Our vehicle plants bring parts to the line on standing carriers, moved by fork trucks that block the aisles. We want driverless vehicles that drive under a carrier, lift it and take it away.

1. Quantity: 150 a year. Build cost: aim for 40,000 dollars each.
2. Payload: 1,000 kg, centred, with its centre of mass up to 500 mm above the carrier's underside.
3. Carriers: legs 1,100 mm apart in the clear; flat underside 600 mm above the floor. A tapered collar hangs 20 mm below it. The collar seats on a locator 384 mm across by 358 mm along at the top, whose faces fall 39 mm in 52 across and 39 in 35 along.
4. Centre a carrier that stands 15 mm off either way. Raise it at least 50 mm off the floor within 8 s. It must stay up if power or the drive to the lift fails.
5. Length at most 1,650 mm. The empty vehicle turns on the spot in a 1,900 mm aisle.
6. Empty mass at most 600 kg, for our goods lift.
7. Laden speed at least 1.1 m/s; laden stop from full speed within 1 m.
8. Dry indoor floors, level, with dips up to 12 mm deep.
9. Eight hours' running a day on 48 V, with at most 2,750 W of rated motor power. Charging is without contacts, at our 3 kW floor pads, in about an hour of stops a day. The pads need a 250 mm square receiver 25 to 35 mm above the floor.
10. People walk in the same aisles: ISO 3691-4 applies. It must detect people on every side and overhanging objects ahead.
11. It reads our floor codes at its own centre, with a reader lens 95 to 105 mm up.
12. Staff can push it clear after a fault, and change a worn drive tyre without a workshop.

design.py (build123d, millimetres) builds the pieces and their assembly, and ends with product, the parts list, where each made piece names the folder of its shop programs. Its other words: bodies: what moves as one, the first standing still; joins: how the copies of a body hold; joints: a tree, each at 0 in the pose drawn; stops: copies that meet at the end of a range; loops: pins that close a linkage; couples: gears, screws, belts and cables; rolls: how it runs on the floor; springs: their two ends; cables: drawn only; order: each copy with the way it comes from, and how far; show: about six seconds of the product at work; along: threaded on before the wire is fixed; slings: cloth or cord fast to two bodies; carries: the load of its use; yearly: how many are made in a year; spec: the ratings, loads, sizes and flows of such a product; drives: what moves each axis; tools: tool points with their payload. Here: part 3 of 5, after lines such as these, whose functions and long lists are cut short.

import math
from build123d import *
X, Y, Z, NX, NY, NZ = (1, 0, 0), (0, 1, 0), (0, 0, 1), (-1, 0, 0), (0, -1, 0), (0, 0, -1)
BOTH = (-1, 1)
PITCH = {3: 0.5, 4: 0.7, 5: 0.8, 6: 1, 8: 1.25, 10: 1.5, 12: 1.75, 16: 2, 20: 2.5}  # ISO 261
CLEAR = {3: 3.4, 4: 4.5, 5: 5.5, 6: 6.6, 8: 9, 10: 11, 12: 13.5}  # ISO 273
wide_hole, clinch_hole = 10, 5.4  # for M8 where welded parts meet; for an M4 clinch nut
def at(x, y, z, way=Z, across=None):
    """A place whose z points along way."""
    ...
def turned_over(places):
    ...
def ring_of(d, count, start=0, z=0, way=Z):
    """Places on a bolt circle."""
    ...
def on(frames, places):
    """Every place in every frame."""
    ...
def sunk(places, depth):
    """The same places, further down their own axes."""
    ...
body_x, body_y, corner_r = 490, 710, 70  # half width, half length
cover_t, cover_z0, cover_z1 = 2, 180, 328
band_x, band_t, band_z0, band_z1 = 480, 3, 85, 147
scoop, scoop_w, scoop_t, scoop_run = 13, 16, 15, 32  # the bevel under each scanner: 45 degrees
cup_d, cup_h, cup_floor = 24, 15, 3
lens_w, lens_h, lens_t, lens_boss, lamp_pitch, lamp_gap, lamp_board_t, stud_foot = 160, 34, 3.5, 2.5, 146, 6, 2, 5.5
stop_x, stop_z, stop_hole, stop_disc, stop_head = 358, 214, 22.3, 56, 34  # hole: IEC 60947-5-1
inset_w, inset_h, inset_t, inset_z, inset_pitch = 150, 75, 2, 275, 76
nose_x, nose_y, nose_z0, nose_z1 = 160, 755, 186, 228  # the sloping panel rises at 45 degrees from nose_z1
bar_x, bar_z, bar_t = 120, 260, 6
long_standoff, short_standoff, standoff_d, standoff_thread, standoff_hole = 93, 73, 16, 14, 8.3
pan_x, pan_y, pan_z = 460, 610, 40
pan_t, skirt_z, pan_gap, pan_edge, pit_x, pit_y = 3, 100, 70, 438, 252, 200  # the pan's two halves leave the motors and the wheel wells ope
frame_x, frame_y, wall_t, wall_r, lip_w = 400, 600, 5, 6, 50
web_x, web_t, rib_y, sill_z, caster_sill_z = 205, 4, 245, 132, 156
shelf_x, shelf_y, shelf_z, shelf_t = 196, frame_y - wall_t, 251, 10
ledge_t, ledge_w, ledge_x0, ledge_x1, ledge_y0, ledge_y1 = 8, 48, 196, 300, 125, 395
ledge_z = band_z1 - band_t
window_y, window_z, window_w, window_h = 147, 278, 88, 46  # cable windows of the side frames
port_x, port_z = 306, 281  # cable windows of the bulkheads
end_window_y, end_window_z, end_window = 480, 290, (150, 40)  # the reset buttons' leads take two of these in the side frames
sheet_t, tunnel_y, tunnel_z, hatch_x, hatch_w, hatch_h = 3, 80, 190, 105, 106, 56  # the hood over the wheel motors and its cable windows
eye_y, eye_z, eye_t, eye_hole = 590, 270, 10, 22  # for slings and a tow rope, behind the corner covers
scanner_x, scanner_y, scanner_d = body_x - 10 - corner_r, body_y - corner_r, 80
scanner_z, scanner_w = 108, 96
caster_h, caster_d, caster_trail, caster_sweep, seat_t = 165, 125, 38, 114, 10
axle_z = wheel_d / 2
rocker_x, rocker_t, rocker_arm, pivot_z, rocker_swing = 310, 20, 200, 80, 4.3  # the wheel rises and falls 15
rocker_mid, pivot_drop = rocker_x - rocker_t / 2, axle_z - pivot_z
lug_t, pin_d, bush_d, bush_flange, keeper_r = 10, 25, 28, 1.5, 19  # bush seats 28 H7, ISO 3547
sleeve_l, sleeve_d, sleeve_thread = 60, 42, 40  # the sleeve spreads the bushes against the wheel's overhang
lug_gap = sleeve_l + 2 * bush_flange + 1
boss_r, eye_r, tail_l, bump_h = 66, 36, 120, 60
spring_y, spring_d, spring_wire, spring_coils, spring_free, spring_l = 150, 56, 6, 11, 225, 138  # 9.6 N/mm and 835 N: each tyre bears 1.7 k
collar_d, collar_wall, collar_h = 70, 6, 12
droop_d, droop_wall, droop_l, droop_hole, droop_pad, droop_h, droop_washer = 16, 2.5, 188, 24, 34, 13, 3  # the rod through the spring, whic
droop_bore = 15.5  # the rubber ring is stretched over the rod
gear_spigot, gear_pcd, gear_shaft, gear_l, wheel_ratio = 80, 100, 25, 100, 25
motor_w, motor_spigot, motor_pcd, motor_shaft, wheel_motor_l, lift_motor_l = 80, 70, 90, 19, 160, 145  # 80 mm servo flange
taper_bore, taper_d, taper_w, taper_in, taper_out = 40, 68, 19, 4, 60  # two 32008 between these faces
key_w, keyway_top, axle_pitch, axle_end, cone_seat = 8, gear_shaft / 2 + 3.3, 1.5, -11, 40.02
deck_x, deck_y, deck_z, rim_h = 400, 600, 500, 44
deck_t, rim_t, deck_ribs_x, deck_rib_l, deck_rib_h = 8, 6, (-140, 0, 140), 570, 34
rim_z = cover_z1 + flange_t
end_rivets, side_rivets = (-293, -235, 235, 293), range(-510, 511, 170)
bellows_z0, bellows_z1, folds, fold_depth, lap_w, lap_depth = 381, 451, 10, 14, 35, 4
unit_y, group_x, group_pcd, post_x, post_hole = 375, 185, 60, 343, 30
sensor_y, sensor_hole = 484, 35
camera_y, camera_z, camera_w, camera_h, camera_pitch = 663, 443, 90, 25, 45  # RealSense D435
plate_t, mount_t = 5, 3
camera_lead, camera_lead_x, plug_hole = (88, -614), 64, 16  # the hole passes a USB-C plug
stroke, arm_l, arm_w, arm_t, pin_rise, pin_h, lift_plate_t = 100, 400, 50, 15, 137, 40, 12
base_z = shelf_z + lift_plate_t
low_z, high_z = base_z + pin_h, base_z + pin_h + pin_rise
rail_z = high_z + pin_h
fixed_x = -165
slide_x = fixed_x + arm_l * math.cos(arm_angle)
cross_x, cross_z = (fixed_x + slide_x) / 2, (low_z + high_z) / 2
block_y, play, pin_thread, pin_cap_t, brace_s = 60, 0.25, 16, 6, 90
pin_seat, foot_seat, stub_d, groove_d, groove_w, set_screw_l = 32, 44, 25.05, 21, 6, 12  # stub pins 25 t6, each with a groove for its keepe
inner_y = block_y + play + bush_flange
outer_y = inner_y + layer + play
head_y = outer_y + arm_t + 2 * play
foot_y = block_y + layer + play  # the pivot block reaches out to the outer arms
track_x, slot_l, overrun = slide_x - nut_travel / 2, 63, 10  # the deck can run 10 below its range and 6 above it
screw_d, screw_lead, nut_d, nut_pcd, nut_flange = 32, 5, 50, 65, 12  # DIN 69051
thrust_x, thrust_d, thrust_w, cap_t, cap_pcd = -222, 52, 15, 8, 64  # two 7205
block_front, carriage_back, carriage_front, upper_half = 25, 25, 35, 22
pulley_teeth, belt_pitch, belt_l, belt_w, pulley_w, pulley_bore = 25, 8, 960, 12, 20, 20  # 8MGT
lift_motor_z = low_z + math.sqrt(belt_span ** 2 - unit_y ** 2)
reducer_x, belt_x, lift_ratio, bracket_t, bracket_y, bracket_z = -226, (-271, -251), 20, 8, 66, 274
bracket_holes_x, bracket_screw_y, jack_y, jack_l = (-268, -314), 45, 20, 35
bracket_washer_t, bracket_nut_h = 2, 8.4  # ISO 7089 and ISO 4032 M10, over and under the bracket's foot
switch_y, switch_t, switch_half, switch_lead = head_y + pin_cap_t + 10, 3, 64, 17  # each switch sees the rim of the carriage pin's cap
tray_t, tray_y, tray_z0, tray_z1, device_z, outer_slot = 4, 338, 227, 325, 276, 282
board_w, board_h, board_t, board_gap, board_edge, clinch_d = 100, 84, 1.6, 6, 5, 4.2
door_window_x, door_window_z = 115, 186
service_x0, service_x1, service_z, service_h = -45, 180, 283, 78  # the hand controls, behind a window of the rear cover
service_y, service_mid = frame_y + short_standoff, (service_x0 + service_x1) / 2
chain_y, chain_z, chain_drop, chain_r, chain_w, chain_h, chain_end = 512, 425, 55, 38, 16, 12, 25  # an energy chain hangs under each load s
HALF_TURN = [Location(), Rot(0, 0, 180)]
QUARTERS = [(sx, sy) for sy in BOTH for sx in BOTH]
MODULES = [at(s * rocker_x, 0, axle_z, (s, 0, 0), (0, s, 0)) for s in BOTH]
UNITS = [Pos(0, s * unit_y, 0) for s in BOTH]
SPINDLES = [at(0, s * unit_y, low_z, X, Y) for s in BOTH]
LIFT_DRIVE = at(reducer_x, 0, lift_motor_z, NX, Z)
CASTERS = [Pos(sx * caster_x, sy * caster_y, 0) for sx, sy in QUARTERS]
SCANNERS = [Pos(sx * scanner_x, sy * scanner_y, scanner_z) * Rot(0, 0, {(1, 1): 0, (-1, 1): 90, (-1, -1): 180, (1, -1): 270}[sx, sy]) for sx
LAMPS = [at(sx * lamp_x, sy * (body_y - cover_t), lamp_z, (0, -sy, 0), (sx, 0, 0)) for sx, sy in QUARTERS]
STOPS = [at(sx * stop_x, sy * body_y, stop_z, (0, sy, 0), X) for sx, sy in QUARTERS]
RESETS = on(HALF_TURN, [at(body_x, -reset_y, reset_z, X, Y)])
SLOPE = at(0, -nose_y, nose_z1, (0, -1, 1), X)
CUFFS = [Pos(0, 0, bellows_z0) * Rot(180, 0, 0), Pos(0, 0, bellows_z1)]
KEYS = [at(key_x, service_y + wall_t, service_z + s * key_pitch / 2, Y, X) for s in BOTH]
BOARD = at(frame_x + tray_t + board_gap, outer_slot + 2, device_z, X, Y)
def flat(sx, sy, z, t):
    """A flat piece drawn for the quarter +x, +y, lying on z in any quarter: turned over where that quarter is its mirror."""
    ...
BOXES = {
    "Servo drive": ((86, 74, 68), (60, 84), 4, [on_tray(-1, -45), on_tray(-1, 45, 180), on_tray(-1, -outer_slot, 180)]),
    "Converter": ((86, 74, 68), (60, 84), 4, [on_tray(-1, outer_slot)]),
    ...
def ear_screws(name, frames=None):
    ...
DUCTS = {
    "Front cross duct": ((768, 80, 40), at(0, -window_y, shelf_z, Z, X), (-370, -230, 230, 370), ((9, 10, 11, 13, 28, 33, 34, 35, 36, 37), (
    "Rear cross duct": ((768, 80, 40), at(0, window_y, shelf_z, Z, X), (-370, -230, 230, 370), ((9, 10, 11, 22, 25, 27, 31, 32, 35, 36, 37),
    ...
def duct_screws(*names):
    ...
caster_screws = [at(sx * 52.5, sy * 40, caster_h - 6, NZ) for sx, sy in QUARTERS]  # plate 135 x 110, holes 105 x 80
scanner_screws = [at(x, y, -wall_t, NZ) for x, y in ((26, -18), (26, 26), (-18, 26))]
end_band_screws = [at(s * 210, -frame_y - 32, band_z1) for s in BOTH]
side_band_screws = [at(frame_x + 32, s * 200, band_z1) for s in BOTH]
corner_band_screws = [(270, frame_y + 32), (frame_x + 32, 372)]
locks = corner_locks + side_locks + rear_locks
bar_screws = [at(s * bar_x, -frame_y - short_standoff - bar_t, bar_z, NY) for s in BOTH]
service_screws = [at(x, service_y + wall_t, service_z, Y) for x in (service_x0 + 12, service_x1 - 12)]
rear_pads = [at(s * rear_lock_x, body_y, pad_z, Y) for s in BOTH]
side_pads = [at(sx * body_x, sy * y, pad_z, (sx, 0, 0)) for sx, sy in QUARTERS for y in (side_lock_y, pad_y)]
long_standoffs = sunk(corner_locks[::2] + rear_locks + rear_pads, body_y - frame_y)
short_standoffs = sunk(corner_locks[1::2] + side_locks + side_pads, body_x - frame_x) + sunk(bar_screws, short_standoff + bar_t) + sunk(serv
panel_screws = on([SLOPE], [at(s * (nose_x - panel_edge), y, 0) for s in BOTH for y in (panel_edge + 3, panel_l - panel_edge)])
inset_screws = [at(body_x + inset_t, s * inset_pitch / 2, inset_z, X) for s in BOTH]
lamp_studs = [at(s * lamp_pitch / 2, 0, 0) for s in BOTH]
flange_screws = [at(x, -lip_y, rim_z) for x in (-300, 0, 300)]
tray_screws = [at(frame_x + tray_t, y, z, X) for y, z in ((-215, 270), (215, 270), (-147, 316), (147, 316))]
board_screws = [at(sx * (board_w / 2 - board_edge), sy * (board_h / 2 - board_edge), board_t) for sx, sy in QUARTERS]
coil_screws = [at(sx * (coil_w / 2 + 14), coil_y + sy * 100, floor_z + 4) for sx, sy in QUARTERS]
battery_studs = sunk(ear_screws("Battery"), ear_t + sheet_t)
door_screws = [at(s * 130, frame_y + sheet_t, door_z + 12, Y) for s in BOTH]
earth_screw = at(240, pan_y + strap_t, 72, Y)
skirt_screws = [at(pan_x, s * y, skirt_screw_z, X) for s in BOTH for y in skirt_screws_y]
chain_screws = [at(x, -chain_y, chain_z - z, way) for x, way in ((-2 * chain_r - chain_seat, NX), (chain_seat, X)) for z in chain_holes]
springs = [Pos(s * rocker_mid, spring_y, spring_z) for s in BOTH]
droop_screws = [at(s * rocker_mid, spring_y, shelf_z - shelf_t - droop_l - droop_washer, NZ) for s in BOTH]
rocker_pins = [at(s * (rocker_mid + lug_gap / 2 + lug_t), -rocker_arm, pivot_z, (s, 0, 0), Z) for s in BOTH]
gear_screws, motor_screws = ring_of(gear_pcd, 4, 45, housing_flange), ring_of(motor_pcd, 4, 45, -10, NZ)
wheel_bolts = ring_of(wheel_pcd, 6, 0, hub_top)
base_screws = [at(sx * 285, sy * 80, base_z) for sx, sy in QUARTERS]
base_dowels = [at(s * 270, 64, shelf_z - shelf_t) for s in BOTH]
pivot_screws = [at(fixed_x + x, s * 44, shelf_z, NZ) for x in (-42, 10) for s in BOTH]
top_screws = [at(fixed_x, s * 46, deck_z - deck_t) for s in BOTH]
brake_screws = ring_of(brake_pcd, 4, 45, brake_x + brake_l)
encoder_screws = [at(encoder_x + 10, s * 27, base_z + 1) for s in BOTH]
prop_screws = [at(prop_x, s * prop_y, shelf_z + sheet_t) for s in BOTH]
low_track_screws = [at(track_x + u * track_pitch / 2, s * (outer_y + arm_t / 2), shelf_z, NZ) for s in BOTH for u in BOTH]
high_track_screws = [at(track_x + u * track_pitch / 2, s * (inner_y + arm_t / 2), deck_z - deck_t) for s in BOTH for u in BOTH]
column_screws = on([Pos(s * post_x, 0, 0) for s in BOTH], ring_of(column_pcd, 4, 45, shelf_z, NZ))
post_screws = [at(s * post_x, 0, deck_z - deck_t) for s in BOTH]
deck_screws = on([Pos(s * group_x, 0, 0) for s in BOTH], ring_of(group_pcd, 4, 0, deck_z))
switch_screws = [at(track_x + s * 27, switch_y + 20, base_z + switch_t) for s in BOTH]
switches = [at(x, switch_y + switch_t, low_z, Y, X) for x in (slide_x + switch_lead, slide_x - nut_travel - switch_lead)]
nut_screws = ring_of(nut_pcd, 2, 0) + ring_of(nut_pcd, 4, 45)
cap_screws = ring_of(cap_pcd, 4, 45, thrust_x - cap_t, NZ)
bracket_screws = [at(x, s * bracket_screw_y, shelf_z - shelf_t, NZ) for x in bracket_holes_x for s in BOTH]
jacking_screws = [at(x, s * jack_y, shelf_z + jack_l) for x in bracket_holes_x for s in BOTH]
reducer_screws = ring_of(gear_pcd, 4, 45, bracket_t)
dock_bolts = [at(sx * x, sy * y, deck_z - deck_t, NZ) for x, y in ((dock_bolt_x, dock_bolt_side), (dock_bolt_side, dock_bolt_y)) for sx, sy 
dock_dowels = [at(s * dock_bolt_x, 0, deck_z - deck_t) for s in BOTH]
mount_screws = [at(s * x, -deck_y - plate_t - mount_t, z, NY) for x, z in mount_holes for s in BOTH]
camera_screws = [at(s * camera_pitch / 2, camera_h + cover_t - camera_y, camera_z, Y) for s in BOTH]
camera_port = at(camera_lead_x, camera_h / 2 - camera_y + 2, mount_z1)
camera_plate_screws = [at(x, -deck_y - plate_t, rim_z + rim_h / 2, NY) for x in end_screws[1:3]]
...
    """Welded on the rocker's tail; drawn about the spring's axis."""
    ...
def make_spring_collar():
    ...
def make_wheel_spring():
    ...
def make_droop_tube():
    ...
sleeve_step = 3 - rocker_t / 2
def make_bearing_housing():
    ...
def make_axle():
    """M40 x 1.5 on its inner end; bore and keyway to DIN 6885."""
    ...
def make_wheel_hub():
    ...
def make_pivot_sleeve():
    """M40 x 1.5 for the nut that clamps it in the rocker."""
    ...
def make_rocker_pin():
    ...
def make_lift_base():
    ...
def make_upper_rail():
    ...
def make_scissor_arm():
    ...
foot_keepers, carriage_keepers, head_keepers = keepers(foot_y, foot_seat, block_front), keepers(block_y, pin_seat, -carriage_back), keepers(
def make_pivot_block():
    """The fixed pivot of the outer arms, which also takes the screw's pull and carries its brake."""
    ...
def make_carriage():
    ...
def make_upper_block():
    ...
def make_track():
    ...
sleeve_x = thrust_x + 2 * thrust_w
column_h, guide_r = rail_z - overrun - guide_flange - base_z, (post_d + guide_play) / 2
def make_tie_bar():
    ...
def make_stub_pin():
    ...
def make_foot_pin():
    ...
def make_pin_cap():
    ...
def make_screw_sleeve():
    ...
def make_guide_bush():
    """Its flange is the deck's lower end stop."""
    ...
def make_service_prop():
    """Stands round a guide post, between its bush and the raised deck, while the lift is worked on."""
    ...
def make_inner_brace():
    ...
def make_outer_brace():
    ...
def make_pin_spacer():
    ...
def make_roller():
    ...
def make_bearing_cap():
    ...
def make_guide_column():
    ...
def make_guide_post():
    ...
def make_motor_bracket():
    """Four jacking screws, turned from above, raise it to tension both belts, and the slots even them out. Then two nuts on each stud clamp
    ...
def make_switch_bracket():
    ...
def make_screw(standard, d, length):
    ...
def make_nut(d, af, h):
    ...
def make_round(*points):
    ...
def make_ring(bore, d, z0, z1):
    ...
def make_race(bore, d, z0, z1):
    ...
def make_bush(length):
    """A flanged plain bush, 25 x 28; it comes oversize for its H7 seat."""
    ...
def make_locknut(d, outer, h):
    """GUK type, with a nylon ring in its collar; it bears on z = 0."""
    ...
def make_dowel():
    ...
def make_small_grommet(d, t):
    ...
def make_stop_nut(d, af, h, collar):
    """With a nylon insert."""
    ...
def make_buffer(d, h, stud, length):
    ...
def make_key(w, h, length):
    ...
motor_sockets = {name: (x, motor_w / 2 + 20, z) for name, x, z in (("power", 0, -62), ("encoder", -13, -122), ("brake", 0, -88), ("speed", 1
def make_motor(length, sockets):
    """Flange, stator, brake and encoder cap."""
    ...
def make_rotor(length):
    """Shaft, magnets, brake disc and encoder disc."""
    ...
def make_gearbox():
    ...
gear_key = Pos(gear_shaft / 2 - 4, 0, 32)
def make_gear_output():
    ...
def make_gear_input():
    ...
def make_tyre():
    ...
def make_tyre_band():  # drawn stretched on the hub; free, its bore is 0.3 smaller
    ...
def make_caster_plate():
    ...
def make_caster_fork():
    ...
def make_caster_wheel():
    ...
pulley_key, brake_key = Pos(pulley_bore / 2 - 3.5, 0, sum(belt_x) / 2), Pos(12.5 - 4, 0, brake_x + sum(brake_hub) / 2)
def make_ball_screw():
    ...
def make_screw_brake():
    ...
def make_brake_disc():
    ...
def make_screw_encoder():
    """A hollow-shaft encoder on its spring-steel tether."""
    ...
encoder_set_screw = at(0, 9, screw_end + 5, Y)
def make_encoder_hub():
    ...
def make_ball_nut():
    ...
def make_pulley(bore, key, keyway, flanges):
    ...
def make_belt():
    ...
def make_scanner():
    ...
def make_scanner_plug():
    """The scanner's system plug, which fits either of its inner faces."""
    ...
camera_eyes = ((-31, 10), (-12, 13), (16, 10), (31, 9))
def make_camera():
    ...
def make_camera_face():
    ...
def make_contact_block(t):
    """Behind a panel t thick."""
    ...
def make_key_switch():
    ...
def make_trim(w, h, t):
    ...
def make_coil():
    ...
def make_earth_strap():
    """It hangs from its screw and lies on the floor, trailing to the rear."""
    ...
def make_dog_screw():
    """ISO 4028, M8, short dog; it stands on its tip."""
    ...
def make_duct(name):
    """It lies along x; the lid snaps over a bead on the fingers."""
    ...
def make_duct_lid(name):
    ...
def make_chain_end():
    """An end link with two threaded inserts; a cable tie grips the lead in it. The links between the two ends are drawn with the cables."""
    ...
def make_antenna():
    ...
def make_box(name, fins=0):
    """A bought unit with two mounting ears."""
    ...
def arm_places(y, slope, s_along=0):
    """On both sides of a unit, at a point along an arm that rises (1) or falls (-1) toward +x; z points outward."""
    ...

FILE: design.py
def pivots(x, z, y):
    return [at(x, s * y, z, (0, s, 0), X) for s in BOTH]


def arm_bushes(y, slope):
    return on(UNITS, [p for k in (-1, 0, 1) for p in arm_places(y, slope, k * arm_l / 2)])


def belt_place(x, s):
    return at(x, s * unit_y / 2, (low_z + lift_motor_z) / 2, X, (0, s * unit_y, low_z - lift_motor_z))


GEARBOXES = sunk(MODULES, rocker_t)
LIFT_MOTOR = LIFT_DRIVE * Pos(0, 0, -gear_l) * Rot(0, 0, 180)
CAMERA = at(0, -camera_y, camera_z, NY, X)
sleeves = [at(s * rocker_mid, -rocker_arm, pivot_z, X) for s in BOTH]
screw_pulleys = [at(x, s * unit_y, low_z, X, Y) for x, s in zip(belt_x, BOTH)]
motor_pulleys = [at(x, 0, lift_motor_z, X, Y) for x in belt_x]
low_rollers, high_rollers = on(UNITS, pivots(slide_x, low_z, outer_y)), on(UNITS, pivots(slide_x, high_z, inner_y))
column_tops = on(UNITS, [Pos(s * post_x, 0, base_z + column_h) for s in BOTH])
pin_tips = on(UNITS, [p for x, z in ((fixed_x, low_z), (slide_x, low_z), (cross_x, cross_z), (fixed_x, high_z), (slide_x, high_z)) for p in pivots(x, z, head_y)])
LIFT_SHAFT = LIFT_DRIVE * Rot(0, 0, 90)
deck_sensors = [at(0, s * sensor_y, deck_z - deck_t - wall_t, NZ) for s in BOTH]
radio_windows = on(HALF_TURN, [at(body_x, 0, inset_z, X, Y)])
bracket_seats = [at(p.position.X, p.position.Y, z, way) for z, way in ((bracket_z + bracket_t, Z), (bracket_z, NZ)) for p in bracket_screws]


def set_screws(x, z, mouths):
    """In both units, each down on the floor of its pin's groove."""
    return on(UNITS, [Pos(x, 0, z) * p * Pos(0, 0, groove_d / 2 - abs(p.position.X)) for p in mouths])


def rim_bars(z):
    return on(HALF_TURN, [at(0, -deck_y, z, NY, X)]), on(HALF_TURN, [at(deck_x, 0, z, X, Y)])


(low_ends, low_sides), (high_ends, high_sides) = rim_bars(rim_z + rim_h / 2), rim_bars(deck_z - rim_h / 2)

PLACES = {
    "Floor pan": [Location()], "Rear floor pan": [Location()], "Side skirt": HALF_TURN, "Skirt screw": on(HALF_TURN, skirt_screws),
    "Skirt tab": [Pos(sx * (pan_x - pan_t - wall_t / 2), 0, 0) * HALF_TURN[sy < 0] for sx, sy in QUARTERS],
    "Left web": [Location()], "Right web": [Location()], "Side frame": HALF_TURN, "Bulkhead": [Location()], "Rear bulkhead": [Location()],
    "Motor hood": [Location()], "Lifting eye": [at(sx * frame_x, sy * eye_y, eye_z, Y, (sx, 0, 0)) for sx, sy in QUARTERS],
    "Cross rib": on(HALF_TURN, [Pos(0, -rib_y - wall_t, 0), Pos(0, rib_y, 0)]),
    "Shelf": [flat(s, 1, shelf_z - shelf_t, shelf_t) for s in BOTH],
    "Caster seat": [flat(sx, sy, caster_h, seat_t) for sx, sy in QUARTERS],
    "Rocker lug": [at(s * rocker_mid + u * (lug_gap + lug_t) / 2 - lug_t / 2, -rocker_arm, pivot_z, X, Y) for s in BOTH for u in BOTH],
    "End ledge": [flat(sx, sy, ledge_z - ledge_t, ledge_t) for sx, sy in QUARTERS],
    "Side ledge": [flat(sx, sy, ledge_z - ledge_t, ledge_t) for sx, sy in QUARTERS],
    "Scanner seat": [flat(sx, sy, scanner_z - wall_t, wall_t) for sx, sy in QUARTERS],
    "Long standoff": long_standoffs, "Short standoff": short_standoffs, "Cover pad": sunk(rear_pads + side_pads, cover_t + cup_h),
    "Window trim": on(HALF_TURN, [at(frame_x, s * window_y, window_z, X, Y) for s in BOTH]) + [at(sx * port_x, sy * frame_y, port_z, (0, sy, 0), X) for sx, sy in QUARTERS],
    "Hood trim": [Pos(s * hatch_x, 0, tunnel_z) for s in BOTH], "Door trim": [at(s * door_window_x, frame_y + sheet_t, door_window_z, Y, X) for s in BOTH],
    "Service trim": [at(service_mid, frame_y, service_z, Y, X)], "Side trim": on(HALF_TURN, [at(frame_x, -end_window_y, end_window_z, X, Y)]),
    "Caster plate": CASTERS, "Caster fork": CASTERS, "Caster wheel": on(CASTERS, [at(0, caster_trail, caster_d / 2, X)]), "Caster screw": on(CASTERS, caster_screws),
    "Rocker": [at(s * rocker_mid + rocker_t / 2, 0, axle_z, X, Y) for s in BOTH],
    "Spring seat": springs, "Lower spring collar": springs, "Upper spring collar": sunk(springs, collar_h - spring_l), "Wheel spring": springs,
    "Droop screw": droop_screws, "Droop washer": turned_over(droop_screws), "Droop tube": sunk(turned_over(droop_screws), -droop_washer), "Droop buffer": sunk(turned_over(droop_screws), -droop_washer),
    "Pivot sleeve": sleeves, "Sleeve nut": sunk(sleeves, rocker_t / 2),
    "Rocker bush": [at(s * rocker_mid + u * sleeve_l / 2, -rocker_arm, pivot_z, (-u, 0, 0)) for s in BOTH for u in BOTH],
    "Rocker pin": rocker_pins, "Keeper screw": on(rocker_pins, [at(keeper_r, 0, 5)]),
    "Bearing housing": MODULES, "Axle": MODULES, "Wheel hub": MODULES, "Tyre": MODULES, "Tyre band": MODULES,
    "Taper cone": on(MODULES, [at(0, 0, taper_in), at(0, 0, taper_out, NZ)]), "Taper cup": on(MODULES, [at(0, 0, taper_in), at(0, 0, taper_out, NZ)]),
    "Axle seal": sunk(MODULES, -taper_out - 1), "Axle nut": sunk(MODULES, -taper_in),
    "Wheel gearbox": GEARBOXES, "Wheel gear output": GEARBOXES, "Wheel gear input": GEARBOXES, "Axle key": on(GEARBOXES, [gear_key]),
    "Wheel motor": sunk(GEARBOXES, gear_l), "Wheel rotor": sunk(GEARBOXES, gear_l),
    "Gearbox screw": on(MODULES, gear_screws), "Wheel motor screw": on(sunk(GEARBOXES, gear_l), motor_screws), "Wheel bolt": on(MODULES, wheel_bolts),
    "Bump buffer": [at(s * rocker_mid, 0, shelf_z - shelf_t, NZ) for s in BOTH],
    "Lift base": UNITS, "Upper rail": UNITS, "Base screw": on(UNITS, base_screws), "Base dowel": on(UNITS, base_dowels),
    "Pivot block": on(UNITS, [Pos(fixed_x, 0, low_z)]), "Carriage": on(UNITS, [Pos(slide_x, 0, low_z)]), "Upper block": on(UNITS, [Pos(fixed_x, 0, high_z)]),
    "Pivot block screw": on(UNITS, pivot_screws), "Upper block screw": on(UNITS, top_screws),
    "Lower track": on(UNITS, [at(track_x, s * (outer_y + arm_t / 2), low_z, NY, X) for s in BOTH]), "Lower track screw": on(UNITS, low_track_screws),
    "Upper track": on(UNITS, [at(track_x, s * (inner_y + arm_t / 2), high_z, Y, X) for s in BOTH]), "Upper track screw": on(UNITS, high_track_screws),
    "Inner arm": on(UNITS, arm_places(inner_y, -1)), "Outer arm": on(UNITS, arm_places(outer_y, 1)),
    "Inner arm bush": arm_bushes(inner_y, -1), "Outer arm bush": arm_bushes(outer_y, 1),
    "Inner brace": on(UNITS, arm_places(0, -1, -brace_s)[1:]), "Outer brace": on(UNITS, arm_places(0, 1, -brace_s)[1:]),
    "Inner brace screw": on(UNITS, arm_places(inner_y + arm_t, -1, -brace_s)), "Outer brace screw": on(UNITS, arm_places(outer_y + arm_t, 1, -brace_s)),
    "Centre tie": on(UNITS, [at(cross_x, 0, cross_z, Y)]), "Slider tie": on(UNITS, [at(slide_x, 0, high_z, Y)]),
    "Foot pin": on(UNITS, pivots(fixed_x, low_z, foot_y)), "Carriage pin": on(UNITS, pivots(slide_x, low_z, block_y)), "Head pin": on(UNITS, pivots(fixed_x, high_z, block_y)),
    "Pin cap": pin_tips, "Pin screw": sunk(pin_tips, -pin_cap_t),
    "Foot pin keeper": set_screws(fixed_x, low_z, foot_keepers), "Carriage pin keeper": set_screws(slide_x, low_z, carriage_keepers), "Head pin keeper": set_screws(fixed_x, high_z, head_keepers),
    "Head spacer": on(UNITS, pivots(fixed_x, high_z, outer_y - bush_flange)),
    "Lower roller": low_rollers, "Lower roller bush": low_rollers, "Upper roller": high_rollers, "Upper roller bush": high_rollers,
    "Ball screw": SPINDLES, "Ball nut": sunk(SPINDLES, -slide_x - carriage_front), "Ball nut screw": on(sunk(SPINDLES, -slide_x - carriage_front - nut_flange), nut_screws),
    "Thrust inner ring": on(SPINDLES, [Pos(0, 0, thrust_x + k * thrust_w) for k in (0, 1)]), "Thrust outer ring": on(SPINDLES, [Pos(0, 0, thrust_x + k * thrust_w) for k in (0, 1)]),
    "Screw brake": SPINDLES, "Brake disc": SPINDLES, "Brake key": on(SPINDLES, [brake_key]), "Brake screw": on(SPINDLES, brake_screws), "Screw sleeve": sunk(SPINDLES, -sleeve_x),
    "Screw encoder": SPINDLES, "Encoder hub": SPINDLES, "Encoder set screw": on(SPINDLES, [encoder_set_screw]), "Encoder screw": on(UNITS, encoder_screws),
    "Screw locknut": sunk(SPINDLES, -thrust_x), "Bearing cap": sunk(SPINDLES, cap_t - thrust_x), "Cap screw": on(SPINDLES, cap_screws),
    "Pulley": screw_pulleys, "Pulley key": on(SPINDLES, [pulley_key]), "Motor pulley": motor_pulleys, "Motor key": [LIFT_SHAFT * gear_key],
    "Pulley set screw": on(screw_pulleys, [at(0, pulley_bore / 2 + 12, 0, Y)]) + on(motor_pulleys, [at(0, gear_shaft / 2 + 12, 0, Y)]),
    "Belt": [belt_place(x, s) for x, s in zip(belt_x, BOTH)],
    "Guide column": on(UNITS, [Pos(s * post_x, 0, base_z) for s in BOTH]), "Column screw": on(UNITS, column_screws),
    "Guide bush": column_tops, "Guide post": on(UNITS, [Pos(s * post_x, 0, rail_z) for s in BOTH]), "Post screw": on(UNITS, post_screws),
    "Switch bracket": UNITS, "Switch screw": on(UNITS, switch_screws), "Limit switch": on(UNITS, switches), "Limit switch nut": on(UNITS, switches + sunk(switches, switch_t + 4)),
    "Service prop": sunk(prop_screws, sheet_t), "Prop screw": prop_screws,
    "Motor bracket": [Location()], "Bracket screw": bracket_screws, "Reducer screw": on([LIFT_DRIVE], reducer_screws),
    "Jacking screw": jacking_screws, "Bracket washer": bracket_seats, "Bracket nut": sunk(bracket_seats, -bracket_washer_t),
    "Lift gearbox": [LIFT_DRIVE], "Lift gear output": [LIFT_SHAFT], "Lift gear input": [LIFT_DRIVE],
    "Lift motor": [LIFT_MOTOR], "Lift rotor": [LIFT_MOTOR], "Lift motor screw": on([LIFT_MOTOR], motor_screws),
    "Lift flange": [Pos(0, 0, cover_z1)], "Flange screw": on(HALF_TURN, flange_screws), "End rim": low_ends + high_ends, "Side rim": low_sides + high_sides,
    "Bellows": [CUFFS[0] * Rot(180, 0, 0)], "Bellows frame": CUFFS, "Bellows rivet": [p for z in (bellows_z0 - 2.5, bellows_z1 + 2.5) for p in round_deck(end_rivets, side_rivets, z, rim_t)],

    "Bellows nut": on(CUFFS, cuff_nuts), "Lower rim screw": low_rim_screws, "Upper rim screw": high_rim_screws,
    "Deck plate": [Pos(0, 0, deck_z)], "Deck rib": [at(x, 0, deck_z - deck_t, X, Y) for x in deck_ribs_x], "Deck screw": on(UNITS, deck_screws),
    "Sensor seat": [Pos(0, s * sensor_y, deck_z - deck_t) for s in BOTH], "Load sensor": deck_sensors, "Load sensor nut": deck_sensors,
    "Chain post": HALF_TURN, "Chain hanger": HALF_TURN, "Chain screw": on(HALF_TURN, chain_screws[:2]) + on(HALF_TURN, chain_screws[2:]),
    "Chain end": on(HALF_TURN, [at(-2 * chain_r, -chain_y, chain_z, Z, NX)]) + on(HALF_TURN, [Pos(0, -chain_y, chain_z)]),
    "Docking frame": [Pos(0, 0, deck_z)], "Dock bolt": dock_bolts, "Dock dowel": dock_dowels,
    "Camera plate": [Location()], "Camera mount": [Location()], "Camera hood": [Location()], "Depth camera": [CAMERA], "Camera face": [CAMERA],
    "Camera lens": [CAMERA * Pos(x, 0, -2) for x, _ in camera_eyes],
    "Camera grommet": [camera_port], "Camera screw": camera_screws, "Mount screw": mount_screws, "Camera plate screw": camera_plate_screws,
    "Scanner": SCANNERS, "Scanner screw": on(SCANNERS, scanner_screws),
    "Scanner plug": [at(sx * (scanner_x - scanner_w / 2), sy * scanner_y, scanner_z + 16, (-sx, 0, 0), (0, sy, 0)) for sx, sy in QUARTERS],
    "Power tray": HALF_TURN[1:], "Control tray": HALF_TURN[:1], "Tray screw": on(HALF_TURN, tray_screws),
    "Interface board": [BOARD], "Board standoff": on([BOARD], sunk(board_screws, board_t + board_gap + tray_t)), "Board screw": on([BOARD], board_screws),
    "Charging coil": [Location()], "Coil screw": coil_screws,
    "Battery tray": [Location()], "Door screw": door_screws, "Battery stud": battery_studs, "Battery nut": ear_screws("Battery"),
    "Service plate": [Location()], "Service screw": service_screws, "Key switch": KEYS[:1], "Key contacts": KEYS[:1], "Release key": KEYS[1:], "Release contacts": KEYS[1:],
    "Earth strap": [Location()], "Earth screw": [earth_screw],
    "End bumper": HALF_TURN, "Side bumper": HALF_TURN, "Right bumper wall": HALF_TURN, "Left bumper wall": HALF_TURN,
    "Bumper top": [flat(sx, sy, ledge_z, band_t) for sx, sy in QUARTERS], "Corner bevel": sunk(SCANNERS, scanner_z + scoop_t - band_z1),
    "Bumper screw": on(HALF_TURN, end_band_screws + side_band_screws) + [at(sx * x, sy * y, band_z1) for sx, sy in QUARTERS for x, y in corner_band_screws],
    "Right corner wall": HALF_TURN, "Left corner wall": HALF_TURN, "Corner top": [flat(sx, sy, cover_z1 - cover_t, cover_t) for sx, sy in QUARTERS],
    "Side cover": HALF_TURN, "Front cover": [Location()], "Rear cover": HALF_TURN[1:],
    "Screw cup": sunk(locks, cover_t), "Cover screw": sunk(locks, cover_t + cup_h - cup_floor), "Bar screw": bar_screws,
    "Nose": [Location()], "Nose cheek": [Pos(-nose_x - cover_t, 0, 0), Pos(nose_x, 0, 0)], "Nose bar": [at(0, -frame_y - short_standoff - bar_t, bar_z, NY, X)],
    "Sloping panel": [SLOPE], "Panel screw": panel_screws, "Panel nut": turned_over(sunk(panel_screws, 2 * cover_t)),
    "Radio window": radio_windows, "Antenna": radio_windows, "Window screw": on(HALF_TURN, inset_screws), "Window nut": on(HALF_TURN, turned_over(sunk(inset_screws, inset_t + cover_t))),
    "Lamp lens": LAMPS, "Lamp stud": on(LAMPS, lamp_studs), "Lamp spacer": on(sunk(LAMPS, -lens_t), lamp_studs),
    "Lamp board": on(LAMPS, [Pos(0, 0, lens_t + lamp_gap + lamp_board_t) * Rot(180, 0, 0)]), "Lamp nut": on(sunk(LAMPS, -lens_t - lamp_gap - lamp_board_t), lamp_studs),
    "Stop button": STOPS, "Stop collar": STOPS, "Stop contacts": STOPS, "Reset button": RESETS, "Reset nut": sunk(RESETS, cover_t + 3),
}
SCREWED = [name for name in BOXES if name != "Battery"]
PLACES |= {name: box[3] for name, box in BOXES.items()} | {name + " screw": ear_screws(name) for name in SCREWED}
PLACES |= {name + part: [duct[1]] for name, duct in DUCTS.items() for part in ("", " lid")}
cross_ducts, web_ducts, end_ducts = (list(DUCTS)[k:k + 2] for k in (0, 2, 4))
PLACES |= {"Cross duct screw": duct_screws(*cross_ducts), "Duct screw": duct_screws(*web_ducts, *end_ducts)}

# Every screw that has no self-locking nut goes in with medium thread locker
SCREWS = {name + " screw": ("ISO7380", BOXES[name][2], 8) for name in SCREWED} | {
    "Caster screw": ("ISO4762", 10, 16), "Keeper screw": ("ISO4762", 6, 12), "Gearbox screw": ("ISO4762", 10, 45), "Wheel motor screw": ("ISO4762", 6, 20), "Wheel bolt": ("ISO7380", 8, 25),
    "Pin screw": ("ISO10642", 8, 20), "Brake screw": ("ISO4762", 5, 55), "Base screw": ("ISO4762", 10, 25), "Pivot block screw": ("ISO10642", 10, 25), "Upper block screw": ("ISO10642", 10, 25),
    "Encoder screw": ("ISO7380", 4, 8), "Lower track screw": ("ISO10642", 8, 25), "Upper track screw": ("ISO10642", 8, 25), "Inner brace screw": ("ISO7380", 10, 30),
    "Outer brace screw": ("ISO7380", 10, 30), "Ball nut screw": ("ISO4762", 8, 25), "Cap screw": ("ISO4762", 6, 20), "Pulley set screw": ("ISO4026", 5, 12), "Column screw": ("ISO10642", 6, 25),
    "Post screw": ("ISO7380", 10, 30), "Switch screw": ("ISO7380", 5, 10), "Bracket screw": ("ISO4017", 10, 60), "Reducer screw": ("ISO7380", 10, 20), "Lift motor screw": ("ISO4762", 6, 20),
    "Flange screw": ("ISO7380", 5, 10), "Lower rim screw": ("ISO10642", 5, 16), "Upper rim screw": ("ISO10642", 5, 16), "Deck screw": ("ISO10642", 10, 20), "Dock bolt": ("ISO4762", 12, 25),
    "Camera screw": ("ISO7380", 3, 5), "Mount screw": ("ISO7380", 4, 8), "Camera plate screw": ("ISO7380", 5, 20), "Scanner screw": ("ISO4762", 5, 16), "Tray screw": ("ISO7380", 5, 10),
    "Board screw": ("ISO7380", 3, 6), "Coil screw": ("ISO7380", 4, 8), "Earth screw": ("ISO7380", 4, 8), "Bumper screw": ("ISO7380", 8, 12), "Cover screw": ("ISO4762", 8, 12),
    "Panel screw": ("ISO7380", 4, 8), "Window screw": ("ISO7380", 4, 8), "Bar screw": ("ISO4762", 8, 16), "Door screw": ("ISO7380", 6, 10), "Service screw": ("ISO4762", 8, 16),
    "Prop screw": ("ISO4762", 8, 12), "Encoder set screw": ("ISO4026", 3, 4), "Droop screw": ("ISO4762", 10, 200), "Skirt screw": ("ISO7380", 6, 10),
    "Cross duct screw": ("ISO7380", 5, 10), "Duct screw": ("ISO7380", 5, 6), "Chain screw": ("ISO7380", 4, 8), "Jacking screw": ("ISO4026", 10, jack_l),
}


def placed(name, piece=None):
    piece = piece or make_screw(*SCREWS[name])
    return [place * piece for place in PLACES[name]]


if __name__ == "__main__":
    arm, slotted, roller, tie, pin, arm_bush = make_scissor_arm(), make_track(), make_roller(), make_tie_bar(), make_stub_pin(), make_bush(arm_t)
    gearbox, gear_output, dowel, sheet_trim = make_gearbox(), make_gear_output(), make_dowel(), make_trim(hatch_w, hatch_h, sheet_t)
    collar, dog_screw, key, key_contacts = make_spring_collar(), make_dog_screw(), make_key_switch(), make_contact_block(wall_t)
    clinch_nut = make_round((2, -0.9), (clinch_hole / 2, -0.9), (clinch_hole / 2, 0), (3.95, 0), (3.95, 2), (2, 2))
    assembly = Compound(children=[
        *placed("Floor pan", make_floor_pan()),  # Floor pan
        *placed("Rear floor pan", make_rear_floor_pan()),  # Rear floor pan
        *placed("Skirt tab", make_skirt_tab()),  # Skirt tab
        *placed("Side skirt", make_side_skirt()),  # Side skirt
        *placed("Skirt screw"),  # Skirt screw
        *placed("Left web", make_left_web()),  # Left web
        *placed("Right web", make_right_web()),  # Right web
        *placed("Side frame", make_side_frame()),  # Side frame
        *placed("Bulkhead", make_bulkhead()),  # Bulkhead
        *placed("Rear bulkhead", make_rear_bulkhead()),  # Rear bulkhead
        *placed("Motor hood", make_motor_hood()),  # Motor hood
        *placed("Lifting eye", make_lifting_eye()),  # Lifting eye
        *placed("Cross rib", make_cross_rib()),  # Cross rib
        *placed("Shelf", make_shelf()),  # Shelf
        *placed("Caster seat", make_caster_seat()),  # Caster seat
        *placed("Rocker lug", make_rocker_lug()),  # Rocker lug
        *placed("End ledge", make_end_ledge()),  # End ledge
        *placed("Side ledge", make_side_ledge()),  # Side ledge
        *placed("Scanner seat", make_scanner_seat()),  # Scanner seat
        *placed("Long standoff", make_long_standoff()),  # Long standoff
        *placed("Short standoff", make_short_standoff()),  # Short standoff
        *placed("Cover pad", make_buffer(25, cup_h, 8, 10)),  # Cover pad
        *placed("Window trim", make_trim(window_w, window_h, wall_t)),  # Window trim
        *placed("Service trim", make_trim(*service_window, wall_t)),  # Service trim
        *placed("Side trim", make_trim(*end_window, wall_t)),  # Side trim
        *placed("Hood trim", sheet_trim),  # Hood trim
        *placed("Door trim", sheet_trim),  # Door trim
        *placed("Caster plate", make_caster_plate()),  # Caster plate
        *placed("Caster fork", make_caster_fork()),  # Caster fork
        *placed("Caster wheel", make_caster_wheel()),  # Caster wheel
        *placed("Caster screw"),  # Caster screw
        *placed("Rocker", make_rocker()),  # Rocker
        *placed("Spring seat", make_spring_seat()),  # Spring seat
        *placed("Lower spring collar", collar),  # Lower spring collar
        *placed("Upper spring collar", collar),  # Upper spring collar
        *placed("Wheel spring", make_wheel_spring()),  # Wheel spring
        *placed("Pivot sleeve", make_pivot_sleeve()),  # Pivot sleeve
        *placed("Sleeve nut", make_locknut(sleeve_thread, 56, 12)),  # Sleeve nut
        *placed("Rocker bush", arm_bush),  # Rocker bush
        *placed("Rocker pin", make_rocker_pin()),  # Rocker pin
        *placed("Keeper screw"),  # Keeper screw
        *placed("Bearing housing", make_bearing_housing()),  # Bearing housing
        *placed("Axle", make_axle()),  # Axle
        *placed("Wheel hub", make_wheel_hub()),  # Wheel hub
        *placed("Tyre", make_tyre()),  # Tyre
        *placed("Tyre band", make_tyre_band()),  # Tyre band
        *placed("Taper cone", make_round((20, 0, 1), (27.5, 0), (27.5, 4), (25, taper_w), (20, taper_w))),  # Taper cone
        *placed("Taper cup", make_round((27.6, 4.5), (34, 4.5), (34, taper_w, 1), (25.2, taper_w))),  # Taper cup
        *placed("Axle seal", make_round((25, 0), (27, 0), (27, 5), (32, 5), (32, 0), (34, 0), (34, 7), (25, 7))),  # Axle seal
        *placed("Axle nut", make_locknut(taper_bore, 56, 12)),  # Axle nut
        *placed("Wheel gearbox", gearbox),  # Wheel gearbox
        *placed("Wheel gear output", gear_output),  # Wheel gear output
        *placed("Wheel gear input", make_gear_input()),  # Wheel gear input
        *placed("Axle key", make_key(key_w, 7, 40)),  # Axle key
        *placed("Wheel motor", make_motor(wheel_motor_l, motor_sockets)),  # Wheel motor
        *placed("Wheel rotor", make_rotor(wheel_motor_l)),  # Wheel rotor
        *placed("Gearbox screw"),  # Gearbox screw
        *placed("Wheel motor screw"),  # Wheel motor screw
        *placed("Wheel bolt"),  # Wheel bolt
        *placed("Bump buffer", make_buffer(40, bump_h, 8, 10)),  # Bump buffer
        *placed("Droop buffer", make_ring(droop_bore, droop_pad, 0, droop_h)),  # Droop buffer
        *placed("Droop tube", make_droop_tube()),  # Droop tube
        *placed("Droop washer", make_ring(CLEAR[10], droop_pad, 0, droop_washer)),  # Droop washer
        *placed("Droop screw"),  # Droop screw
        *placed("Lift base", make_lift_base()),  # Lift base
        *placed("Upper rail", make_upper_rail()),  # Upper rail
        *placed("Base screw"),  # Base screw
        *placed("Base dowel", dowel),  # Base dowel
        *placed("Pivot block", make_pivot_block()),  # Pivot block
        *placed("Carriage", make_carriage()),  # Carriage
        *placed("Upper block", make_upper_block()),  # Upper block
        *placed("Pivot block screw"),  # Pivot block screw
        *placed("Upper block screw"),  # Upper block screw
        *placed("Lower track", slotted),  # Lower track
        *placed("Lower track screw"),  # Lower track screw
        *placed("Upper track", slotted),  # Upper track
        *placed("Upper track screw"),  # Upper track screw
        *placed("Inner arm", arm),  # Inner arm
        *placed("Outer arm", arm),  # Outer arm
        *placed("Inner arm bush", arm_bush),  # Inner arm bush
        *placed("Outer arm bush", arm_bush),  # Outer arm bush
        *placed("Inner brace", make_inner_brace()),  # Inner brace
        *placed("Outer brace", make_outer_brace()),  # Outer brace
        *placed("Inner brace screw"),  # Inner brace screw
        *placed("Outer brace screw"),  # Outer brace screw
        *placed("Centre tie", tie),  # Centre tie
        *placed("Slider tie", tie),  # Slider tie
        *placed("Foot pin", make_foot_pin()),  # Foot pin
        *placed("Carriage pin", pin),  # Carriage pin
        *placed("Head pin", pin),  # Head pin
        *placed("Foot pin keeper", dog_screw),  # Foot pin keeper
        *placed("Carriage pin keeper", dog_screw),  # Carriage pin keeper
        *placed("Head pin keeper", dog_screw),  # Head pin keeper
        *placed("Pin cap", make_pin_cap()),  # Pin cap
        *placed("Pin screw"),  # Pin screw
        *placed("Head spacer", make_pin_spacer()),  # Head spacer
        *placed("Lower roller", roller),  # Lower roller
        *placed("Lower roller bush", arm_bush),  # Lower roller bush
        *placed("Upper roller", roller),  # Upper roller
        *placed("Upper roller bush", arm_bush),  # Upper roller bush
        *placed("Ball screw", make_ball_screw()),  # Ball screw
        *placed("Ball nut", make_ball_nut()),  # Ball nut
        *placed("Ball nut screw"),  # Ball nut screw
        *placed("Thrust inner ring", make_race(25, 36.6, 0, thrust_w)),  # Thrust inner ring
        *placed("Thrust outer ring", make_race(37.2, thrust_d, 0, thrust_w)),  # Thrust outer ring
        *placed("Screw brake", make_screw_brake()),  # Screw brake
        *placed("Brake disc", make_brake_disc()),  # Brake disc
        *placed("Brake key", make_key(key_w, 7, 25)),  # Brake key
        *placed("Brake screw"),  # Brake screw
        *placed("Screw sleeve", make_screw_sleeve()),  # Screw sleeve
        *placed("Screw encoder", make_screw_encoder()),  # Screw encoder
        *placed("Encoder hub", make_encoder_hub()),  # Encoder hub
        *placed("Encoder set screw"),  # Encoder set screw
        *placed("Encoder screw"),  # Encoder screw
        *placed("Screw locknut", make_locknut(25, 38, 10.5)),  # Screw locknut
        *placed("Bearing cap", make_bearing_cap()),  # Bearing cap
        *placed("Cap screw"),  # Cap screw
        *placed("Pulley key", make_key(6, 6, 40)),  # Pulley key
        *placed("Motor key", make_key(key_w, 7, 40)),  # Motor key
        *placed("Pulley", make_pulley(pulley_bore, 6, 2.8, ())),  # Pulley
        *placed("Motor pulley", make_pulley(gear_shaft, key_w, 3.3, BOTH)),  # Motor pulley
        *placed("Pulley set screw"),  # Pulley set screw
        *placed("Belt", make_belt()),  # Belt
        *placed("Guide column", make_guide_column()),  # Guide column
        *placed("Column screw"),  # Column screw
        *placed("Guide bush", make_guide_bush()),  # Guide bush
        *placed("Guide post", make_guide_post()),  # Guide post
        *placed("Post screw"),  # Post screw
        *placed("Service prop", make_service_prop()),  # Service prop
        *placed("Prop screw"),  # Prop screw
        *placed("Switch bracket", make_switch_bracket()),  # Switch bracket
        *placed("Switch screw"),  # Switch screw
        *placed("Limit switch", make_round((0, -11.5), (6, -11.5), (6, 25), (4, 25), (4, 33), (0, 33))),  # Limit switch
        *placed("Limit switch nut", make_nut(12, 17, 4)),  # Limit switch nut
        *placed("Motor bracket", make_motor_bracket()),  # Motor bracket
        *placed("Bracket screw"),  # Bracket screw
        *placed("Jacking screw"),  # Jacking screw
        *placed("Bracket washer", make_ring(10.5, 20, 0, bracket_washer_t)),  # Bracket washer
        *placed("Bracket nut", make_nut(10, 16, bracket_nut_h)),  # Bracket nut
        *placed("Reducer screw"),  # Reducer screw
        *placed("Lift gearbox", gearbox),  # Lift gearbox
        *placed("Lift gear output", gear_output),  # Lift gear output
        *placed("Lift gear input", make_gear_input()),  # Lift gear input
        *placed("Lift motor", make_motor(lift_motor_l, ("power", "encoder"))),  # Lift motor
        *placed("Lift rotor", make_rotor(lift_motor_l)),  # Lift rotor
        *placed("Lift motor screw"),  # Lift motor screw
        *placed("Lift flange", make_lift_flange()),  # Lift flange
        *placed("Flange screw"),  # Flange screw
        *placed("End rim", make_end_rim()),  # End rim
        *placed("Side rim", make_side_rim()),  # Side rim
        *placed("Bellows", make_bellows()),  # Bellows
        *placed("Bellows frame", make_bellows_frame()),  # Bellows frame
        *placed("Bellows nut", make_bellows_nut()),  # Bellows nut
        *placed("Bellows rivet", make_bellows_rivet()),  # Bellows rivet
        *placed("Lower rim screw"),  # Lower rim screw
        *placed("Upper rim screw"),  # Upper rim screw
        *placed("Deck plate", make_deck_plate()),  # Deck plate
        *placed("Deck rib", make_deck_rib()),  # Deck rib
        *placed("Deck screw"),  # Deck screw
        *placed("Sensor seat", make_sensor_seat()),  # Sensor seat
        *placed("Load sensor", make_round((0, -11), (9, -11), (9, 24), (5, 24), (5, 30), (0, 30))),  # Load sensor
        *placed("Load sensor nut", make_nut(18, 24, 4)),  # Load sensor nut
        *placed("Chain post", make_chain_post()),  # Chain post
        *placed("Chain hanger", make_chain_hanger()),  # Chain hanger
        *placed("Chain end", make_chain_end()),  # Chain end
        *placed("Chain screw"),  # Chain screw
        *placed("Docking frame", make_docking_frame()),  # Docking frame
        *placed("Dock bolt"),  # Dock bolt
        *placed("Dock dowel", dowel),  # Dock dowel
        *placed("Camera plate", make_camera_plate()),  # Camera plate
        *placed("Camera mount", make_camera_mount()),  # Camera mount
        *placed("Camera hood", make_camera_hood()),  # Camera hood
        *placed("Depth camera", make_camera()),  # Depth camera
        *placed("Camera face", make_camera_face()),  # Camera face
        *placed("Camera lens", make_round((0, 0), (4.5, 0), (4.5, 1.2), (0, 1.8))),  # Camera lens
        *placed("Camera grommet", make_small_grommet(plug_hole, mount_t)),  # Camera grommet
        *placed("Camera screw"),  # Camera screw
        *placed("Mount screw"),  # Mount screw
        *placed("Camera plate screw"),  # Camera plate screw
        *placed("Scanner", make_scanner()),  # Scanner
        *placed("Scanner plug", make_scanner_plug()),  # Scanner plug
        *placed("Scanner screw"),  # Scanner screw
        *placed("Power tray", make_power_tray()),  # Power tray
        *placed("Control tray", make_control_tray()),  # Control tray
        *placed("Tray screw"),  # Tray screw
        *placed("Interface board", make_interface_board()),  # Interface board
        *placed("Board standoff", make_ring(3, clinch_d, 0, tray_t + board_gap)),  # Board standoff
        *placed("Board screw"),  # Board screw
        *placed("Charging coil", make_coil()),  # Charging coil
        *placed("Coil screw"),  # Coil screw
        *placed("Battery tray", make_battery_tray()),  # Battery tray
        *placed("Door screw"),  # Door screw
        *placed("Battery stud", make_round((0, 0), (3, 0), (3, 15.4), (2.4, 16), (0, 16))),  # Battery stud
        *placed("Battery nut", make_stop_nut(6, 10, 5.2, 7)),  # Battery nut
        *placed("Service plate", make_service_plate()),  # Service plate
        *placed("Service screw"),  # Service screw
        *placed("Key switch", key),  # Key switch
        *placed("Key contacts", key_contacts),  # Key contacts
        *placed("Release key", key),  # Release key
        *placed("Release contacts", key_contacts),  # Release contacts
        *placed("Earth strap", make_earth_strap()),  # Earth strap
        *placed("Earth screw"),  # Earth screw
        *placed("End bumper", make_end_bumper()),  # End bumper
        *placed("Side bumper", make_side_bumper()),  # Side bumper
        *placed("Right bumper wall", make_right_bumper_wall()),  # Right bumper wall
        *placed("Left bumper wall", make_left_bumper_wall()),  # Left bumper wall
        *placed("Bumper top", make_bumper_top()),  # Bumper top
        *placed("Corner bevel", make_corner_bevel()),  # Corner bevel
        *placed("Bumper screw"),  # Bumper screw
        *placed("Right corner wall", make_right_corner_wall()),  # Right corner wall
        *placed("Left corner wall", make_left_corner_wall()),  # Left corner wall
        *placed("Corner top", make_corner_top()),  # Corner top
        *placed("Side cover", make_side_cover()),  # Side cover
        *placed("Front cover", make_front_cover()),  # Front cover
        *placed("Rear cover", make_rear_cover()),  # Rear cover
        *placed("Screw cup", make_screw_cup()),  # Screw cup
        *placed("Cover screw"),  # Cover screw
        *placed("Bar screw"),  # Bar screw
        *placed("Nose", make_nose()),  # Nose
        *placed("Nose cheek", make_nose_cheek()),  # Nose cheek
        *placed("Nose bar", make_nose_bar()),  # Nose bar
        *placed("Sloping panel", make_sloping_panel()),  # Sloping panel
        *placed("Panel screw"),  # Panel screw
        *placed("Panel nut", clinch_nut),  # Panel nut
        *placed("Radio window", make_radio_window()),  # Radio window
        *placed("Antenna", make_antenna()),  # Antenna
        *placed("Window screw"),  # Window screw
        *placed("Window nut", clinch_nut),  # Window nut
        *placed("Lamp lens", make_lamp_lens()),  # Lamp lens
        *placed("Lamp stud", make_round((0, 0), (2.5, 0), (2.5, 0.8), (1.5, 0.8), (1.5, 16), (0, 16))),  # Lamp stud
        *placed("Lamp spacer", make_ring(3.2, 8, 0, lamp_gap)),  # Lamp spacer
        *placed("Lamp board", make_lamp_board()),  # Lamp board
        *placed("Lamp nut", make_stop_nut(3, 5.5, 2.4, 4)),  # Lamp nut
        *placed("Stop button", make_round((0, -14), (11, -14), (11, 14), (13, 14), (13, 21), (stop_head / 2, 22), (stop_head / 2, 33, 3), (0, 35))),  # Stop button
        *placed("Stop collar", make_round((11.1, 0), (stop_disc / 2, 0), (stop_disc / 2, 1.5), (16, 2), (14.5, 14), (11.1, 14))),  # Stop collar
        *placed("Stop contacts", make_contact_block(cover_t)),  # Stop contacts
        *placed("Reset button", make_round((0, -30), (9.5, -30), (9.5, 0), (11, 0), (11, 1), (9.5, 2), (7.5, 2), (7.5, 1), (0, 1))),  # Reset button
        *placed("Reset nut", make_nut(19, 22, 3)),  # Reset nut
        *placed("Servo drive", make_box("Servo drive", fins=7)),  # Servo drive
        *placed("Converter", make_box("Converter", fins=7)),  # Converter
        *placed("Computer", make_box("Computer", fins=7)),  # Computer
        *placed("Safety controller", make_box("Safety controller")),  # Safety controller
        *placed("Radio", make_box("Radio")),  # Radio
        *placed("Battery", make_box("Battery")),  # Battery
        *placed("Charger", make_box("Charger", fins=9)),  # Charger
        *placed("Fuse", make_box("Fuse")),  # Fuse
        *placed("Contactor", make_box("Contactor")),  # Contactor
        *placed("Busbar", make_box("Busbar")),  # Busbar
        *placed("Junction box", make_box("Junction box")),  # Junction box
        *placed("Code camera", make_box("Code camera")),  # Code camera
        *placed("Isolator", make_box("Isolator")),  # Isolator
        *placed("Loudspeaker", make_box("Loudspeaker")),  # Loudspeaker
        *placed("Service socket", make_box("Service socket")),  # Service socket
        *placed("Network switch", make_box("Network switch")),  # Network switch
        *placed("Brake module", make_box("Brake module")),  # Brake module
        *placed("Servo drive screw"),  # Servo drive screw
        *placed("Converter screw"),  # Converter screw
        *placed("Computer screw"),  # Computer screw
        *placed("Safety controller screw"),  # Safety controller screw
        *placed("Radio screw"),  # Radio screw
        *placed("Charger screw"),  # Charger screw
        *placed("Fuse screw"),  # Fuse screw
        *placed("Contactor screw"),  # Contactor screw
        *placed("Busbar screw"),  # Busbar screw
        *placed("Junction box screw"),  # Junction box screw
        *placed("Code camera screw"),  # Code camera screw
        *placed("Isolator screw"),  # Isolator screw
        *placed("Loudspeaker screw"),  # Loudspeaker screw
        *placed("Service socket screw"),  # Service socket screw
        *placed("Network switch screw"),  # Network switch screw
        *placed("Brake module screw"),  # Brake module screw
        *placed("Front cross duct", make_duct("Front cross duct")),  # Front cross duct
        *placed("Front cross duct lid", make_duct_lid("Front cross duct")),  # Front cross duct lid
        *placed("Rear cross duct", make_duct("Rear cross duct")),  # Rear cross duct
        *placed("Rear cross duct lid", make_duct_lid("Rear cross duct")),  # Rear cross duct lid
        *placed("Left duct", make_duct("Left duct")),  # Left duct
        *placed("Left duct lid", make_duct_lid("Left duct")),  # Left duct lid
        *placed("Right duct", make_duct("Right duct")),  # Right duct
        *placed("Right duct lid", make_duct_lid("Right duct")),  # Right duct lid
        *placed("Front duct", make_duct("Front duct")),  # Front duct
        *placed("Front duct lid", make_duct_lid("Front duct")),  # Front duct lid
        *placed("Rear duct", make_duct("Rear duct")),  # Rear duct
        *placed("Rear duct lid", make_duct_lid("Rear duct")),  # Rear duct lid
        *placed("Cross duct screw"),  # Cross duct screw
        *placed("Duct screw"),  # Duct screw
    ])


# ---- The product
def every(*names):
    return [f"{name}-{k + 1}" for name in names for k in range(len(PLACES[name]))]


def share(k, of, *names):
    """The copies that belong to the k-th of so many modules."""
    return [f"{name}-{k * n + i + 1}" for name in names for n in [len(PLACES[name]) // of] for i in range(n)]


def place_of(copy):
    name, _, number = copy.rpartition("-")
    return PLACES[name][int(number) - 1]


def way_of(copy, sign=1):
    return tuple(round(sign * v, 4) + 0.0 for v in Plane(place_of(copy)).z_dir)


def point_of(copy):
    return tuple(place_of(copy).position)


def thread(male, d, z0, z1, pitch=None, place=Location()):
    return {"male": male, "d": d, "pitch": pitch or PITCH[d], "from": tuple((place * Pos(0, 0, z0)).position), "to": tuple((place * Pos(0, 0, z1)).position)}


def tapped(places, d, depth):
    return [thread(False, d, 0, -depth, place=place) for place in places]


def made(material, finish, *names, folder=None, **more):
    return {name: {"folder": folder or name.lower().replace(" ", "_"), "material": material, "finish": finish, **more} for name in names}


def bought(what, finish, grams, *names, **more):
    return {name: {"bought": what, "finish": finish, "grams": grams, **more} for name in names}


BLUE, BLACK, ZINC, DARK, STEEL, ALU = "#0a9ff5 paint", "#2b2824 paint", "zinc steel", "blackened steel", "steel", "aluminium"
S235, S355, DC01, C45 = "mild steel S235", "structural steel S355", "steel DC01", "steel C45"
wheel_motor = "brushless servo motor 48 V 1000 W, 3.2 Nm, 3000 rpm, 80 flange, with 24 V 4 Nm spring brake and safety encoder with two outputs"
lift_motor = "brushless servo motor 48 V 750 W, 2.4 Nm, 3000 rpm, 80 flange, with 24 V 4 Nm spring brake and absolute encoder"
wheel_gearbox, lift_gearbox = "planetary gearbox 115, 25:1, keyed shaft 25 x 55", "planetary gearbox 115, 20:1, keyed shaft 25 x 55"
screw_brake, screw_encoder = "spring-applied holding brake 20 Nm, 24 V 20 W, keyed hub 25", "hollow-shaft incremental encoder 40, bore 10, 24 V, with tether"
scanner, key_switch = "safety laser scanner 275 degrees, 24 V 4 W, safe Ethernet, with system plug", "key switch 22 mm, 2 contacts 24 V"
ball_screw, caster = "ball screw 32 x 5 with flanged nut and wipers, ends machined", "twin-wheel swivel castor 125 x 38, polyurethane, 7.5 kN"
bellows, stop_button = "folding bellows 1194 x 794, coated polyester, with end frames and caged M5 nuts", "emergency stop button 22 mm, twist release, 2 NC contacts 24 V"
depth_camera, band_tyre = "depth camera D435, USB 5 V 3 W", "press-on polyurethane tyre 200 x 60 on a steel band, bore 160"
chain, release_key = "energy chain 9 x 10, R38, 230 long, with end links and strain relief", "key switch 22 mm, spring return, 1 NO and 2 positively opening NC contacts 24 V"
input_threads = tapped(ring_of(motor_pcd, 4, 45, -gear_l, NZ), 6, 14)

pieces = {
    **made(S235, BLUE, "Floor pan", "Left web", "Right web", "Side frame", "Bulkhead", "Rear bulkhead", "Motor hood", "Cross rib", "Caster seat", "Rocker lug", "End ledge", "Side ledge", "Scanner seat"),
    **made(S235, BLUE, "Rear floor pan", "Skirt tab", "Side skirt", "Shelf", "Upper spring collar", "Lifting eye", "Battery tray", "Service plate"),
    **made(S355, BLUE, "Long standoff", "Short standoff"),
    **made(S235, BLUE, "End bumper", "Side bumper", "Right bumper wall", "Left bumper wall", "Bumper top", "Corner bevel", "Screw cup", "Nose bar"),
    **made(DC01, BLUE, "Right corner wall", "Left corner wall", "Corner top", "Side cover", "Front cover", "Rear cover", "Nose", "Nose cheek", "Sloping panel"),
    **made(S235, BLACK, "Lift flange", "End rim", "Side rim", "Camera plate", "Camera mount", "Chain post", "Chain hanger"),
    **made(S355, BLACK, "Deck plate", "Deck rib"),
    **made(S235, BLACK, "Sensor seat", threads=[thread(False, 18, 0, -wall_t, 1)]),
    **made(DC01, BLACK, "Camera hood"),
    **made("aluminium A356", BLACK, "Docking frame"),
    **made("ABS", "#38383a plastic", "Radio window"),
    **made("acrylic", "white plastic", "Lamp lens"),
    **made("galvanised steel DX51D", ZINC, "Power tray", "Control tray"),
    **made("FR4", "green plastic", "Interface board", "Lamp board"),
    **made(S355, ZINC, "Rocker", "Spring seat", "Lift base", "Upper rail"),
    **made("spring steel", "black paint", "Wheel spring"),
    **made(S355, ZINC, "Inner arm", "Outer arm", folder="scissor_arm"),
    **made(S235, ZINC, "Motor bracket", "Switch bracket", "Pin cap", "Service prop", "Lower spring collar", "Droop tube"),
    **made(C45, DARK, "Bearing housing", "Wheel hub", "Pivot block", "Carriage", "Upper block", "Bearing cap", "Screw sleeve", "Inner brace", "Outer brace"),
    **made("alloy steel 42CrMo4", DARK, "Rocker pin", "Foot pin"),
    **made("alloy steel 42CrMo4", DARK, "Axle", threads=[thread(True, taper_bore, axle_end, taper_in, axle_pitch)]),
    **made(C45, DARK, "Pivot sleeve", threads=[thread(True, sleeve_thread, -sleeve_l / 2, sleeve_step - 2, axle_pitch)]),
    **made("alloy steel 42CrMo4", DARK, "Carriage pin", "Head pin", folder="stub_pin"),
    **made("alloy steel 42CrMo4", DARK, "Lower track", "Upper track", folder="track"),
    **made(C45, DARK, "Centre tie", "Slider tie", folder="tie_bar"),
    **made(C45, DARK, "Head spacer", folder="pin_spacer"),
    **made("alloy steel 42CrMo4", DARK, "Lower roller", "Upper roller", folder="roller"),
    **made("aluminium 6061-T6", ALU, "Guide column"),
    **made("hardened shaft steel", STEEL, "Guide post"),
    **made("acetal (POM)", "black plastic", "Guide bush"),
    **{name: {"bought": f"{standard} M{d}x{length}"} for name, (standard, d, length) in SCREWS.items()},
    **{name: {"bought": "{} M{}x{}".format(*SCREWS[name]), "finish": DARK} for name in ("Cover screw", "Panel screw", "Lower rim screw", "Upper rim screw", "Mount screw", "Deck screw", "Bumper screw")},
    "Lamp nut": {"bought": "ISO10511 M3"}, "Battery nut": {"bought": "ISO7040 M6"}, "Battery stud": {"bought": "STUD M6x16"}, "Panel nut": {"bought": "CLINCH M4"}, "Window nut": {"bought": "CLINCH M4"},
    "Dock dowel": {"bought": "ISO2338 12x24"}, "Base dowel": {"bought": "ISO2338 12x24"}, "Board standoff": {"bought": f"STANDOFF M3x{tray_t + board_gap}"},
    "Bracket nut": {"bought": "ISO4032 M10"}, "Bracket washer": {"bought": "ISO7089 M10"},

    **bought("split rubber grommet 16", "black rubber", 1, "Camera grommet", material="rubber EPDM"),
